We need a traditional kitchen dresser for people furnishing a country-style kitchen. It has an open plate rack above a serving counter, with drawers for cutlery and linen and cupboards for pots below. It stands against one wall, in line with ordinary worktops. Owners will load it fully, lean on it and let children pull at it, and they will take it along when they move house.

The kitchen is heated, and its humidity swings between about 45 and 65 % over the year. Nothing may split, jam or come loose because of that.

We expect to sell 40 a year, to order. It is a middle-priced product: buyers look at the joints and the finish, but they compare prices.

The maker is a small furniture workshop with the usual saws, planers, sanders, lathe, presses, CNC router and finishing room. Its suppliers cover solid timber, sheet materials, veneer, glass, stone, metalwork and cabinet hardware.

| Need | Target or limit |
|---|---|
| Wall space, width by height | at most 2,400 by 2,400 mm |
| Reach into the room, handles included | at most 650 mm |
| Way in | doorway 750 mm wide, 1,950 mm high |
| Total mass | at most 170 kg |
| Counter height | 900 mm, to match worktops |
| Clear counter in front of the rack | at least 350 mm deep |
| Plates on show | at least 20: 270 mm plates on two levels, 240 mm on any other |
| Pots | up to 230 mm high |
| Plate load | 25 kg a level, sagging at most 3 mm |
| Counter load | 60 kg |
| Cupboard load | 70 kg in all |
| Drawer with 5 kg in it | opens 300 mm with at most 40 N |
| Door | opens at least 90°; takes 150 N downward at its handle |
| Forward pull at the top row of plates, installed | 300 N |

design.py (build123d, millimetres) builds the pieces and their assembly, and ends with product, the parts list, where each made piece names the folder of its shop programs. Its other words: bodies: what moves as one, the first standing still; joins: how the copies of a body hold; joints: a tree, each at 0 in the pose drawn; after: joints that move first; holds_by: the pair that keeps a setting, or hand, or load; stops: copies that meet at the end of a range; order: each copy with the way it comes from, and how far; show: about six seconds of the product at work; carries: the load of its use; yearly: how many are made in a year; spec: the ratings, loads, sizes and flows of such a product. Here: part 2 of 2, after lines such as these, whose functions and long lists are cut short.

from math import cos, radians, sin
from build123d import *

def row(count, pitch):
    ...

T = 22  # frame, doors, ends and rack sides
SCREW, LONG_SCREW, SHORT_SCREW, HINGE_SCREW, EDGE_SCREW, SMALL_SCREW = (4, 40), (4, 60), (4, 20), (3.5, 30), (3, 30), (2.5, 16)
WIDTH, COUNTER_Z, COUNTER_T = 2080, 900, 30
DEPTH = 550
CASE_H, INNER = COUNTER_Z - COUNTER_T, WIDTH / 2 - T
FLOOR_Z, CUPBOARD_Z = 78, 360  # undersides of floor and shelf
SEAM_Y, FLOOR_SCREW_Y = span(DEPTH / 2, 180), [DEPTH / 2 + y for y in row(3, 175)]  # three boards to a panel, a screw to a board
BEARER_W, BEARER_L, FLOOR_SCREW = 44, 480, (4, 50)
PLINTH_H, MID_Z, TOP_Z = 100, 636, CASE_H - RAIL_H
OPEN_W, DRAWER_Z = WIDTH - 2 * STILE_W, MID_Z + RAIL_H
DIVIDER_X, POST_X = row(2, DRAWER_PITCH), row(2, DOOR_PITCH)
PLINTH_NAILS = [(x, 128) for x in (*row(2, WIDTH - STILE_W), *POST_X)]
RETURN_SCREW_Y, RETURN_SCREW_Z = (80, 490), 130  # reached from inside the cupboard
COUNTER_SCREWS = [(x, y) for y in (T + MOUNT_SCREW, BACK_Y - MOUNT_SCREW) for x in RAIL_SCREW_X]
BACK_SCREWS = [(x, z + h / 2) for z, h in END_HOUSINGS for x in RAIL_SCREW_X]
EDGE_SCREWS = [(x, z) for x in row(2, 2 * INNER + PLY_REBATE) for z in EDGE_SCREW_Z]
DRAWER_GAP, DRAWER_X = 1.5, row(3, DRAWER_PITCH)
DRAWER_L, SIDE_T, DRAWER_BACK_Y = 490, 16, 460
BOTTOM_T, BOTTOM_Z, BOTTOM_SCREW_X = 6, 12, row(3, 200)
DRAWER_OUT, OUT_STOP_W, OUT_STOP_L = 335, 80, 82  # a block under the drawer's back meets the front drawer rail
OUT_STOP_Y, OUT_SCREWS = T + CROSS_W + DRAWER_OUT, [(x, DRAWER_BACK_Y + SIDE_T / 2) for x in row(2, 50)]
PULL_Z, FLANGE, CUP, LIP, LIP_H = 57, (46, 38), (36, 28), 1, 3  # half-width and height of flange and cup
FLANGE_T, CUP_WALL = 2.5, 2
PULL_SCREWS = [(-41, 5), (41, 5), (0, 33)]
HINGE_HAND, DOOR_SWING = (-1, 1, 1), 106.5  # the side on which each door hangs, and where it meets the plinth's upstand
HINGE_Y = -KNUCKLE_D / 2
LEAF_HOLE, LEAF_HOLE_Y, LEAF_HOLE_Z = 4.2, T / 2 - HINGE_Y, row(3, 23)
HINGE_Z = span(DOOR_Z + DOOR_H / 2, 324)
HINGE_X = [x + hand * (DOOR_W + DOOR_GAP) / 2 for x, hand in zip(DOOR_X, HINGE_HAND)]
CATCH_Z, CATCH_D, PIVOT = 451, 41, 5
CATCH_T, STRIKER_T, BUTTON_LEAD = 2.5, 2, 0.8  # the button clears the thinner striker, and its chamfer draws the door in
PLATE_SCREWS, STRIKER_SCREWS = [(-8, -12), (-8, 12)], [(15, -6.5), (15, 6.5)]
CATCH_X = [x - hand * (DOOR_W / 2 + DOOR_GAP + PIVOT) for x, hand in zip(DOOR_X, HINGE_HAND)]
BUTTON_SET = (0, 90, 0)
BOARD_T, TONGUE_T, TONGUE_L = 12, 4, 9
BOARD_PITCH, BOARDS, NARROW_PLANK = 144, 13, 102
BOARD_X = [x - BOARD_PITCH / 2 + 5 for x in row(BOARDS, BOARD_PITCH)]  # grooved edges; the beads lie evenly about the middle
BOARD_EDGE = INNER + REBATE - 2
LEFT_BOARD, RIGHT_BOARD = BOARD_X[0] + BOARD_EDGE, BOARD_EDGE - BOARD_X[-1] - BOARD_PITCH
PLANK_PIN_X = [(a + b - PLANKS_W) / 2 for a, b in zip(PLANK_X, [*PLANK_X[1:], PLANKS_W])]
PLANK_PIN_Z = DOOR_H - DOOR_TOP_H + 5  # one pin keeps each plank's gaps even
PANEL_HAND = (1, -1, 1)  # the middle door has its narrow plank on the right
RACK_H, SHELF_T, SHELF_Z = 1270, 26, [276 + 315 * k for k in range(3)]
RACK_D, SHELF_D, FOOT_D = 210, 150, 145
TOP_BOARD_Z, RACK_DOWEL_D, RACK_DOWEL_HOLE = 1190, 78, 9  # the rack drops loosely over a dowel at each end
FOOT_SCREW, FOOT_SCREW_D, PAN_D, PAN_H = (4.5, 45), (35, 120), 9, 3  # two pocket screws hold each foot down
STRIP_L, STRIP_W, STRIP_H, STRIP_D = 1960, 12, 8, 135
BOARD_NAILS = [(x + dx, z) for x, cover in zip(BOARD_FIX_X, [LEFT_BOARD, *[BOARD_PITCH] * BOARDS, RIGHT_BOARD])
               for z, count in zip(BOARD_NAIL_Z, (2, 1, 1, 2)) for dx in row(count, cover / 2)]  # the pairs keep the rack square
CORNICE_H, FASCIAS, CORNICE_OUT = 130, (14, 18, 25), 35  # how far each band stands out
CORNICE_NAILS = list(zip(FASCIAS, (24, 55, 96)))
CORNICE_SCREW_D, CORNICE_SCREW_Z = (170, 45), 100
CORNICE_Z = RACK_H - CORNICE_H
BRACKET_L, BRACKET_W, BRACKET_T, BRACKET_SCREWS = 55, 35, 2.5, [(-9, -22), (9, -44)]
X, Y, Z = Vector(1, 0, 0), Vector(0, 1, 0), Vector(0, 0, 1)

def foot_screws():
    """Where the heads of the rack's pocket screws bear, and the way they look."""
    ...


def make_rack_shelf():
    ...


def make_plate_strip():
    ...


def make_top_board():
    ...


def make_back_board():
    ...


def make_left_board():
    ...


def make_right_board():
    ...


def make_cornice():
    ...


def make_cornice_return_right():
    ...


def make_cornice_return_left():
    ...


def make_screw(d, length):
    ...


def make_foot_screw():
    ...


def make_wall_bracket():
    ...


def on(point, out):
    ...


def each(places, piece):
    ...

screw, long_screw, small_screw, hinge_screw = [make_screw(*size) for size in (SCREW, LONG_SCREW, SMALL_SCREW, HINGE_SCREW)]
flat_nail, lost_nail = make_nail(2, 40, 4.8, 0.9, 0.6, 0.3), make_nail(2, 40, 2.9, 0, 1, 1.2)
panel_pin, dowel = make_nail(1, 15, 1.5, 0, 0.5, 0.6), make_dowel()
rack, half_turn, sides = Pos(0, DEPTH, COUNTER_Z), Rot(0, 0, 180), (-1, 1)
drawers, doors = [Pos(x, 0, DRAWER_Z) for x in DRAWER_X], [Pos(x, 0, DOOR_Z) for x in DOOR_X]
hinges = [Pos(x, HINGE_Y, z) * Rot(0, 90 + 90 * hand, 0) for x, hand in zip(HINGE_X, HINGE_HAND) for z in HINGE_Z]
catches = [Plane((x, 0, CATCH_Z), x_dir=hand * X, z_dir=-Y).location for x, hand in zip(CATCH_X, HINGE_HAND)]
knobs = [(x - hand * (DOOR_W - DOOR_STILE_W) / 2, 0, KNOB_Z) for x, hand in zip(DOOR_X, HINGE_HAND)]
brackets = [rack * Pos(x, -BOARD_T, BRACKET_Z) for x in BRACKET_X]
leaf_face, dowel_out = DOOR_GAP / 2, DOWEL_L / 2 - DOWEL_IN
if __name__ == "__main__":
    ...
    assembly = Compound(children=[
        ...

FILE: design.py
        *each([rack * Pos(0, 0, z) for z in SHELF_Z], make_rack_shelf()),  # Rack shelf
        rack * Pos(0, -STRIP_D, SHELF_Z[0] + SHELF_T) * make_plate_strip(),  # Plate strip-1
        rack * Pos(0, 0, TOP_BOARD_Z) * make_top_board(),  # Top board-1

        rack * Pos(-BOARD_EDGE, -BOARD_T, 0) * make_left_board(),  # Left board-1
        *each([rack * Pos(x, -BOARD_T, 0) for x in BOARD_X], make_back_board()),  # Back board
        rack * Pos(BOARD_EDGE - RIGHT_BOARD, -BOARD_T, 0) * make_right_board(),  # Right board-1
        rack * Pos(0, -RACK_D, CORNICE_Z) * make_cornice(),  # Cornice-1
        rack * Pos(-WIDTH / 2, 0, CORNICE_Z) * make_cornice_return_left(),  # Cornice return left-1
        rack * Pos(WIDTH / 2, 0, CORNICE_Z) * make_cornice_return_right(),  # Cornice return right-1
        *each(brackets, make_wall_bracket()),  # Wall bracket
        *each([on((x, T + dowel_out, CUPBOARD_Z + T / 2), Y) for x in POST_X], dowel),  # Dowel
        *each([rack * Pos(x, -RACK_DOWEL_D, -dowel_out) for x in row(2, WIDTH - T)], dowel),  # Dowel
        *each([on((*p, TOP_Z), -Z) for p in COUNTER_SCREWS], long_screw),  # Counter screw
        *each([on((s * WIDTH / 2, y, FLOOR_Z + T / 2), s * X) for s in sides for y in FLOOR_SCREW_Y], make_screw(*FLOOR_SCREW)),  # Floor screw
        *each([Pos(x, y, FLOOR_Z + T) for x in POST_X for y in FLOOR_SCREW_Y], long_screw),  # Bearer screw
        *each([on((x, DEPTH, z), Y) for x, z in BACK_SCREWS], screw),  # Back screw
        *each([on((x, DEPTH, z), Y) for x, z in EDGE_SCREWS], make_screw(*EDGE_SCREW)),  # Edge screw
        *each([on(*place) for place in foot_screws()], make_foot_screw()),  # Foot screw
        *each([b * Pos(*p, BRACKET_T) for b in brackets for p in BRACKET_SCREWS], make_screw(*SHORT_SCREW)),  # Bracket screw
        *each([on((s * INNER, y, RETURN_SCREW_Z), -s * X) for s in sides for y in RETURN_SCREW_Y], screw),  # Plinth screw
        *each([rack * on((s * INNER, -d, CORNICE_Z + CORNICE_SCREW_Z), -s * X) for s in sides for d in CORNICE_SCREW_D], screw),  # Cornice screw
        *each([Pos(0, T, 0) * on(p, Y) for p in knobs], screw),  # Knob screw
        *each([h * on((-leaf_face, LEAF_HOLE_Y, z), X) for h in hinges for z in LEAF_HOLE_Z], hinge_screw),  # Frame hinge screw
        *each([h * on((leaf_face, LEAF_HOLE_Y, z), -X) for h in hinges for z in LEAF_HOLE_Z], hinge_screw),  # Door hinge screw
        *each([d * on((x, -FLANGE_T, PULL_Z + z), -Y) for d in drawers for x, z in PULL_SCREWS], small_screw),  # Pull screw
        *each([c * Pos(*p, CATCH_T) for c in catches for p in PLATE_SCREWS], small_screw),  # Catch screw
        *each([c * Pos(*p, STRIKER_T) for c in catches for p in STRIKER_SCREWS], small_screw),  # Striker screw
        *each([rack * on((x, 0, z), Y) for x, z in BOARD_NAILS], flat_nail),  # Board nail
        *each([d * on((x, DRAWER_BACK_Y + SIDE_T / 2, BOTTOM_Z), -Z) for d in drawers for x in BOTTOM_SCREW_X], small_screw),  # Drawer screw
        *each([d * on((x, y, BOTTOM_Z - T), -Z) for d in drawers for x, y in OUT_SCREWS], long_screw),  # Stop screw
        *each([d * on((hand * x, T, PLANK_PIN_Z), Y) for d, hand in zip(doors, PANEL_HAND) for x in PLANK_PIN_X], panel_pin),  # Panel pin
        *each([on((x, -T, z), -Y) for x, z in PLINTH_NAILS], lost_nail),  # Plinth nail
        *each([rack * on((x, -RACK_D - out, CORNICE_Z + z), -Y) for x in row(2, WIDTH - T) for out, z in CORNICE_NAILS], lost_nail),  # Cornice nail
    ])


def copies(name, count, group=0):
    """The names of count copies, or of the group-th such set."""
    return [f"{name}-{group * count + k + 1}" for k in range(count)]


def put(names, way=Z, travel=60):
    return {"put": [names] if isinstance(names, str) else names, "from": list(way), "travel": travel}


def glue(names, others):
    return [[a, b, "glue"] for a in names for b in others]


def made(name, material="pine", finish="pine"):
    return {name: {"folder": name.lower().replace(" ", "_"), "material": material, "finish": finish}}


def drawer_steps(k):
    n = k + 1
    return [put(f"Drawer front-{n}"), put(f"Drawer side left-{n}", -X), put(f"Drawer side right-{n}", X), put(f"Drawer back-{n}", Z, 160),
            put(f"Drawer bottom-{n}", Y, 500), put(copies("Drawer screw", 3, k), -Z), put(f"Cup pull-{n}", -Y), put(copies("Pull screw", 3, k), -Y)]

def stop_steps(k):
    """From the cupboard, once the drawer is in."""
    return [put(f"Outward stop-{k + 1}", -Z), put(copies("Stop screw", 2, k), -Z, 100)]


def door_steps(k):
    n, (hinge_stile, latch_stile), way = k + 1, DOOR_STILES[k], HINGE_HAND[k] * X
    planks = [f"Narrow plank-{n}", *copies("Door plank", 2, k), f"Last plank-{n}"]
    return [put(f"Door bottom rail-{n}"), *[put(p, PANEL_HAND[k] * X) for p in planks], put(f"Door top rail-{n}"), put(hinge_stile, way), put(latch_stile, -way),
            put(copies("Panel pin", 4, k), Y), put(copies("Hinge moving leaf", 2, k), way), put(copies("Door hinge screw", 6, k), way),
            put(f"Knob-{n}", -Y), put(f"Knob screw-{n}", Y), put(f"Striker-{n}", -Y), put(copies("Striker screw", 2, k), -Y)]


def hanging_steps(k):
    way, swing = HINGE_HAND[k] * X, {"at": [HINGE_X[k], HINGE_Y, 0], "axis": [0, 0, HINGE_HAND[k]], "angle": 90}
    return [put(copies("Hinge fixed leaf", 2, k), -way), put(copies("Frame hinge screw", 6, k), -way),
            {"group": f"door {k + 1}", "steps": door_steps(k)}, {**put(f"@door {k + 1}", -Y), "turn": swing}, put(copies("Hinge pin", 2, k), Z, 70),
            put([f"Catch plate-{k + 1}", f"Turn button-{k + 1}"], -Y), put(copies("Catch screw", 2, k), -Y)]


def edge_glued(name, *more):
    return {"group": name, "steps": [*[put(piece, Y) for piece in PANELS[name]], *more]}


def members(steps):
    return [name for step in steps for name in step["put"]]


# Glue goes on bare wood. Base, rack, doors and drawer fronts are sanded and get their tinted wax oil once they are glued up;
# only the loose boards and planks are oiled beforehand, so that shrinkage bares no wood
PLACES = ("front", "middle", "rear")
WAXED = ["End front left", "End front right", "End middle", "End rear left", "End rear right",
         *[f"{name} {place}" for name in ("Floor", "Cupboard shelf", "Counter") for place in PLACES],
         "Frame stile left", "Frame stile right", "Top rail", "Middle rail", "Divider",
         "Post left", "Post right", "Plinth", "Plinth return left", "Plinth return right", "Drawer front", "Hinge stile left", "Hinge stile right",
         "Latch stile left", "Latch stile right", "Door top rail", "Door bottom rail", "Narrow plank", "Door plank", "Last plank", "Rack side left",
         "Rack side right", "Rack shelf", "Plate strip", "Top board", "Left board", "Back board", "Right board", "Cornice", "Cornice return left",
         "Cornice return right"]
SLIDING = ["Drawer side left", "Drawer side right", "Runner", "Kicker", "Guide", "Front drawer rail", "Front mounting rail", "Rear mounting rail"]
BARE = ["Bearer", "Bottom rail", "Rear drawer rail", "Drawer stop", "Drawer back", "Outward stop"]
HINGE = {"bought": "butt hinge 63 x 45 x 2 with loose pin and round corners, steel, bronze lacquered", "material": "mild steel", "finish": "#5a4a2c paint"}
BRASS = {"material": "brass", "finish": "brass"}
CATCH = {"bought": "turn button 40 on round plate 41, brass, sprung pivot 0.1 Nm", **BRASS}
NAIL = {"material": "mild steel wire", "finish": "blackened steel", "grams": 1}
DOOR_STILES = [("Hinge stile left-1", "Latch stile right-1"), ("Hinge stile right-1", "Latch stile left-1"), ("Hinge stile right-2", "Latch stile left-2")]
STILES, POSTS, RACK_SIDES, RETURNS, CORNICES = [[f"{name} left-1", f"{name} right-1"] for name in ("Frame stile", "Post", "Rack side", "Plinth return", "Cornice return")]
ENDS = [["End front left-1", "End front right-1"], copies("End middle", 2), ["End rear left-1", "End rear right-1"]]

FLOOR, SHELF, COUNTER = [[f"{name} {place}-1" for place in PLACES] for name in ("Floor", "Cupboard shelf", "Counter")]
PANELS = {"left end": [pair[0] for pair in ENDS], "right end": [pair[1] for pair in ENDS], "floor": FLOOR, "shelf": SHELF, "counter": COUNTER}
CROSS_RAILS = ["Front drawer rail-1", "Rear drawer rail-1", "Front mounting rail-1", "Rear mounting rail-1"]
BACK_BOARDS = ["Left board-1", *copies("Back board", BOARDS), "Right board-1"]
DOORS, DRAWERS, BUTTONS = [[f"{place} {name}" for place in ("left", "middle", "right")] for name in ("door", "drawer", "button")]

product = {
    "name": "Pine kitchen dresser",
    "yearly": 40,
    "pieces": {
        **{k: v for name in WAXED for k, v in made(name, finish="oak tinted wax").items()},  # it gives new pine its honey tone
        **{k: v for name in SLIDING for k, v in made(name, finish="waxed pine").items()},  # the running faces, and the middle rail's top over its oil, are rubbed with paraffin wax after gluing
        **{k: v for name in BARE for k, v in made(name).items()},
        **made("Base back", "plywood"), **made("Drawer bottom", "plywood"), **made("Knob", "walnut", "walnut"),
        "Cup pull": {"bought": "cup pull 92 x 38, reeded, cast brass, 3 screws", **BRASS, "grams": 70},
        "Catch plate": {**CATCH, "grams": 19}, "Turn button": {**CATCH, "grams": 13},
        "Striker": {"bought": "striker for turn button on round plate 41, brass", **BRASS, "grams": 6},
        "Hinge fixed leaf": {**HINGE, "grams": 29}, "Hinge moving leaf": {**HINGE, "grams": 25}, "Hinge pin": {**HINGE, "grams": 7},
        "Wall bracket": {"bought": "angle bracket 55 x 55 x 35 x 2.5, zinc steel", "material": "mild steel", "finish": "zinc steel", "grams": 70},
        "Dowel": {"bought": "wood dowel 8 x 30, beech, plain", "material": "beech", "finish": "beech", "grams": 1.06},
        **{f"{name} screw": {"bought": "WOOD 4x60"} for name in ("Counter", "Bearer", "Stop")},
        **{f"{name} screw": {"bought": "WOOD 4x40"} for name in ("Back", "Plinth", "Cornice", "Knob")},
        "Floor screw": {"bought": "WOOD 4x50"}, "Edge screw": {"bought": "WOOD 3x30"}, "Bracket screw": {"bought": "WOOD 4x20"},
        "Foot screw": {"bought": "pan head wood screw 4.5 x 45, square drive", "material": "mild steel", "finish": "zinc steel", "grams": 5,
                       "threads": [{"male": True, "d": FOOT_SCREW[0], "pitch": -2, "from": [0, 0, 0], "to": [0, 0, -FOOT_SCREW[1]]}]},
        **{f"{name} hinge screw": {"bought": "WOOD 3.5x30", "finish": "brass"} for name in ("Frame", "Door")},
        **{f"{name} screw": {"bought": "WOOD 2.5x16", "finish": "brass"} for name in ("Pull", "Catch", "Striker", "Drawer")},
        "Board nail": {"bought": "nail 2 x 40, flat head 4.8, steel", **NAIL},
        **{f"{name} nail": {"bought": "nail 2 x 40, lost head 2.9, steel", **NAIL} for name in ("Plinth", "Cornice")},
        "Panel pin": {"bought": "nail 1 x 15, lost head 1.5, steel", **NAIL, "grams": 0.09},
    },
    "bodies": {
        "carcase": ENDS[0],
        **{DRAWERS[k]: members([*drawer_steps(k), *stop_steps(k)]) for k in range(3)},
        **{DOORS[k]: members(door_steps(k)) for k in range(3)},
        **{BUTTONS[k]: [f"Turn button-{k + 1}"] for k in range(3)},
    },
    "joins": [
        *[j for boards in PANELS.values() for j in glue(boards[::2], boards[1:2])],
        *[j for k in range(3) for j in glue(ENDS[k], [FLOOR[k], SHELF[k]])], *glue(ENDS[0], CROSS_RAILS[::2]), *glue(ENDS[2], CROSS_RAILS[1::2]),
        *glue(CROSS_RAILS[:1], [*copies("Runner", 4), *copies("Drawer stop", 6), "Middle rail-1"]),
        *glue(["Front mounting rail-1"], [*copies("Kicker", 4), "Top rail-1"]),
        *[[a, b, "glue"] for a, b in zip(copies("Guide", 4), copies("Runner", 4))],
        *glue(STILES, ["Top rail-1", "Middle rail-1", "Bottom rail-1"]),
        *glue(copies("Divider", 2), ["Top rail-1", "Middle rail-1"]), *glue(POSTS, ["Middle rail-1", "Bottom rail-1"]),
        *[[a, b, "glue"] for a, b in zip(ENDS[0], STILES)],
        *glue(["Bottom rail-1"], [FLOOR[0], "Plinth-1"]), *glue(["Plinth-1"], RETURNS),
        *[j for k in (0, 1) for j in glue([f"Dowel-{k + 1}"], [POSTS[k], SHELF[0]])], *glue(COUNTER[2:], copies("Dowel", 2, 1)),
        [RACK_SIDES[0], BACK_BOARDS[0], "glue"], [RACK_SIDES[1], BACK_BOARDS[-1], "glue"],
        *glue(RACK_SIDES, [*copies("Rack shelf", 3), "Top board-1"]), ["Plate strip-1", "Rack shelf-1", "glue"], *glue(["Cornice-1"], ["Top board-1", *CORNICES]),
        *[j for n in (1, 2, 3) for j in glue([f"Drawer side left-{n}", f"Drawer side right-{n}"], [f"Drawer front-{n}", f"Drawer back-{n}"])],
        *[j for k in range(3) for j in glue(DOOR_STILES[k], [f"Door top rail-{k + 1}", f"Door bottom rail-{k + 1}"])],
    ],
    "joints": [
        *[{"name": name, "type": "slide", "on": "carcase", "moves": name, "at": [x, 0, DRAWER_Z], "axis": [0, -1, 0], "range": [0, DRAWER_OUT]}
          for name, x in zip(DRAWERS, DRAWER_X)],
        *[{"name": BUTTONS[k], "type": "hinge", "on": "carcase", "moves": BUTTONS[k], "at": [CATCH_X[k], 0, CATCH_Z], "axis": [0, 1, 0],
           "holds_by": [f"Catch plate-{k + 1}", f"Turn button-{k + 1}"]} for k in range(3)],
        *[{"name": DOORS[k], "type": "hinge", "on": "carcase", "moves": DOORS[k], "at": [HINGE_X[k], HINGE_Y, HINGE_Z[0]],
           "axis": [0, 0, hand], "range": [0, DOOR_SWING], "after": {BUTTONS[k]: 90 - BUTTON_SET[k]}} for k, hand in enumerate(HINGE_HAND)],
    ],
    "stops": [
        *[{"joint": DRAWERS[k], "at": 0, "between": [f"Drawer front-{k + 1}", f"Drawer stop-{2 * k + 1}"]} for k in range(3)],
        *[{"joint": DRAWERS[k], "at": DRAWER_OUT, "between": [f"Outward stop-{k + 1}", "Front drawer rail-1"]} for k in range(3)],
        *[{"joint": DOORS[k], "at": 0, "between": [DOOR_STILES[k][1], SHELF[0]]} for k in range(3)],
        *[{"joint": DOORS[k], "at": DOOR_SWING, "between": [DOOR_STILES[k][0], "Plinth-1"]} for k in range(3)],
    ],
    "order": [
        edge_glued("left end"), edge_glued("right end"), edge_glued("shelf"), edge_glued("counter", put(copies("Dowel", 2, 1))),
        edge_glued("floor", put(copies("Bearer", 2), -Z), put(copies("Bearer screw", 6), Z, 70)),
        {"group": "drawer frame", "steps": [put(CROSS_RAILS[0]), put(copies("Runner", 4), Y), put(CROSS_RAILS[1], Y), put(copies("Guide", 4)), put(copies("Drawer stop", 6))]},
        {"group": "top frame", "steps": [put(CROSS_RAILS[2]), put(copies("Kicker", 4), Y), put(CROSS_RAILS[3], Y)]},
        {"group": "face frame", "steps": [put("Middle rail-1"), put(copies("Divider", 2)), put("Top rail-1"), put(POSTS, -Z), put("Bottom rail-1", -Z),
                                          put(STILES[0], -X), put(STILES[1], X), put(copies("Dowel", 2), Y)]},
        {"group": "rack", "steps": [put(RACK_SIDES[0]), put([*copies("Rack shelf", 3), "Top board-1"], X), put(RACK_SIDES[1], X), put("Plate strip-1"),
                                    put("Cornice-1", -Y), put(copies("Cornice nail", 6), -Y), put(CORNICES[0], -X), put(CORNICES[1], X),
                                    put(copies("Cornice screw", 2), X), put(copies("Cornice screw", 2, 1), -X),
                                    *[put(piece, Z, RACK_H + 30) for piece in BACK_BOARDS], put(copies("Board nail", len(BOARD_NAILS)), Y),
                                    put(copies("Wall bracket", 2)), put(copies("Bracket screw", 4))]},
        put("@left end"), put("@floor", X), put("@shelf", X), put("@drawer frame", X), put("@top frame", X), put("@right end", X),
        put(copies("Floor screw", 3), -X, 70), put(copies("Floor screw", 3, 1), X, 70), put("@face frame", -Y),
        put("Plinth-1", -Y), put(copies("Plinth nail", 4), -Y), put(RETURNS[0], -X), put(RETURNS[1], X),
        put(copies("Plinth screw", 2), X), put(copies("Plinth screw", 2, 1), -X),
        put("@counter"), put(copies("Counter screw", len(COUNTER_SCREWS)), -Z, 70),
        put("Base back-1", Y), put(copies("Back screw", len(BACK_SCREWS)) + copies("Edge screw", len(EDGE_SCREWS)), Y),
        *[s for k in range(3) for s in ({"group": f"drawer {k + 1}", "steps": drawer_steps(k)}, put(f"@drawer {k + 1}", -Y, DRAWER_L + 30), *stop_steps(k))],
        *[s for k in range(3) for s in hanging_steps(k)],
        put("@rack"), *[put(f"Foot screw-{k + 1}", out, 90) for k, (_, out) in enumerate(foot_screws())],
    ],
    "show": [
        {"move": {BUTTONS[0]: 90, BUTTONS[2]: 90}, "seconds": 0.8},
        {"move": dict(zip(DOORS, (100, 70, 100))), "seconds": 1.5},
        {"move": dict(zip(DRAWERS, (180, 330, 250))), "seconds": 1.3},
        {"move": dict.fromkeys(DOORS + DRAWERS, 0), "seconds": 1.6},
        {"move": {BUTTONS[0]: 0, BUTTONS[2]: 0}, "seconds": 0.8},
    ],
    "carries": [*[{"on": [shelf], "newtons": 250} for shelf in copies("Rack shelf", 3)], {"on": COUNTER, "newtons": 600},
                {"on": FLOOR, "newtons": 400}, {"on": SHELF, "newtons": 300}, {"on": copies("Drawer bottom", 3), "newtons": 150}],
    "spec": {"size": [WIDTH + 2 * CORNICE_OUT, DEPTH + CUP[1] + LIP, COUNTER_Z + RACK_H]},
}
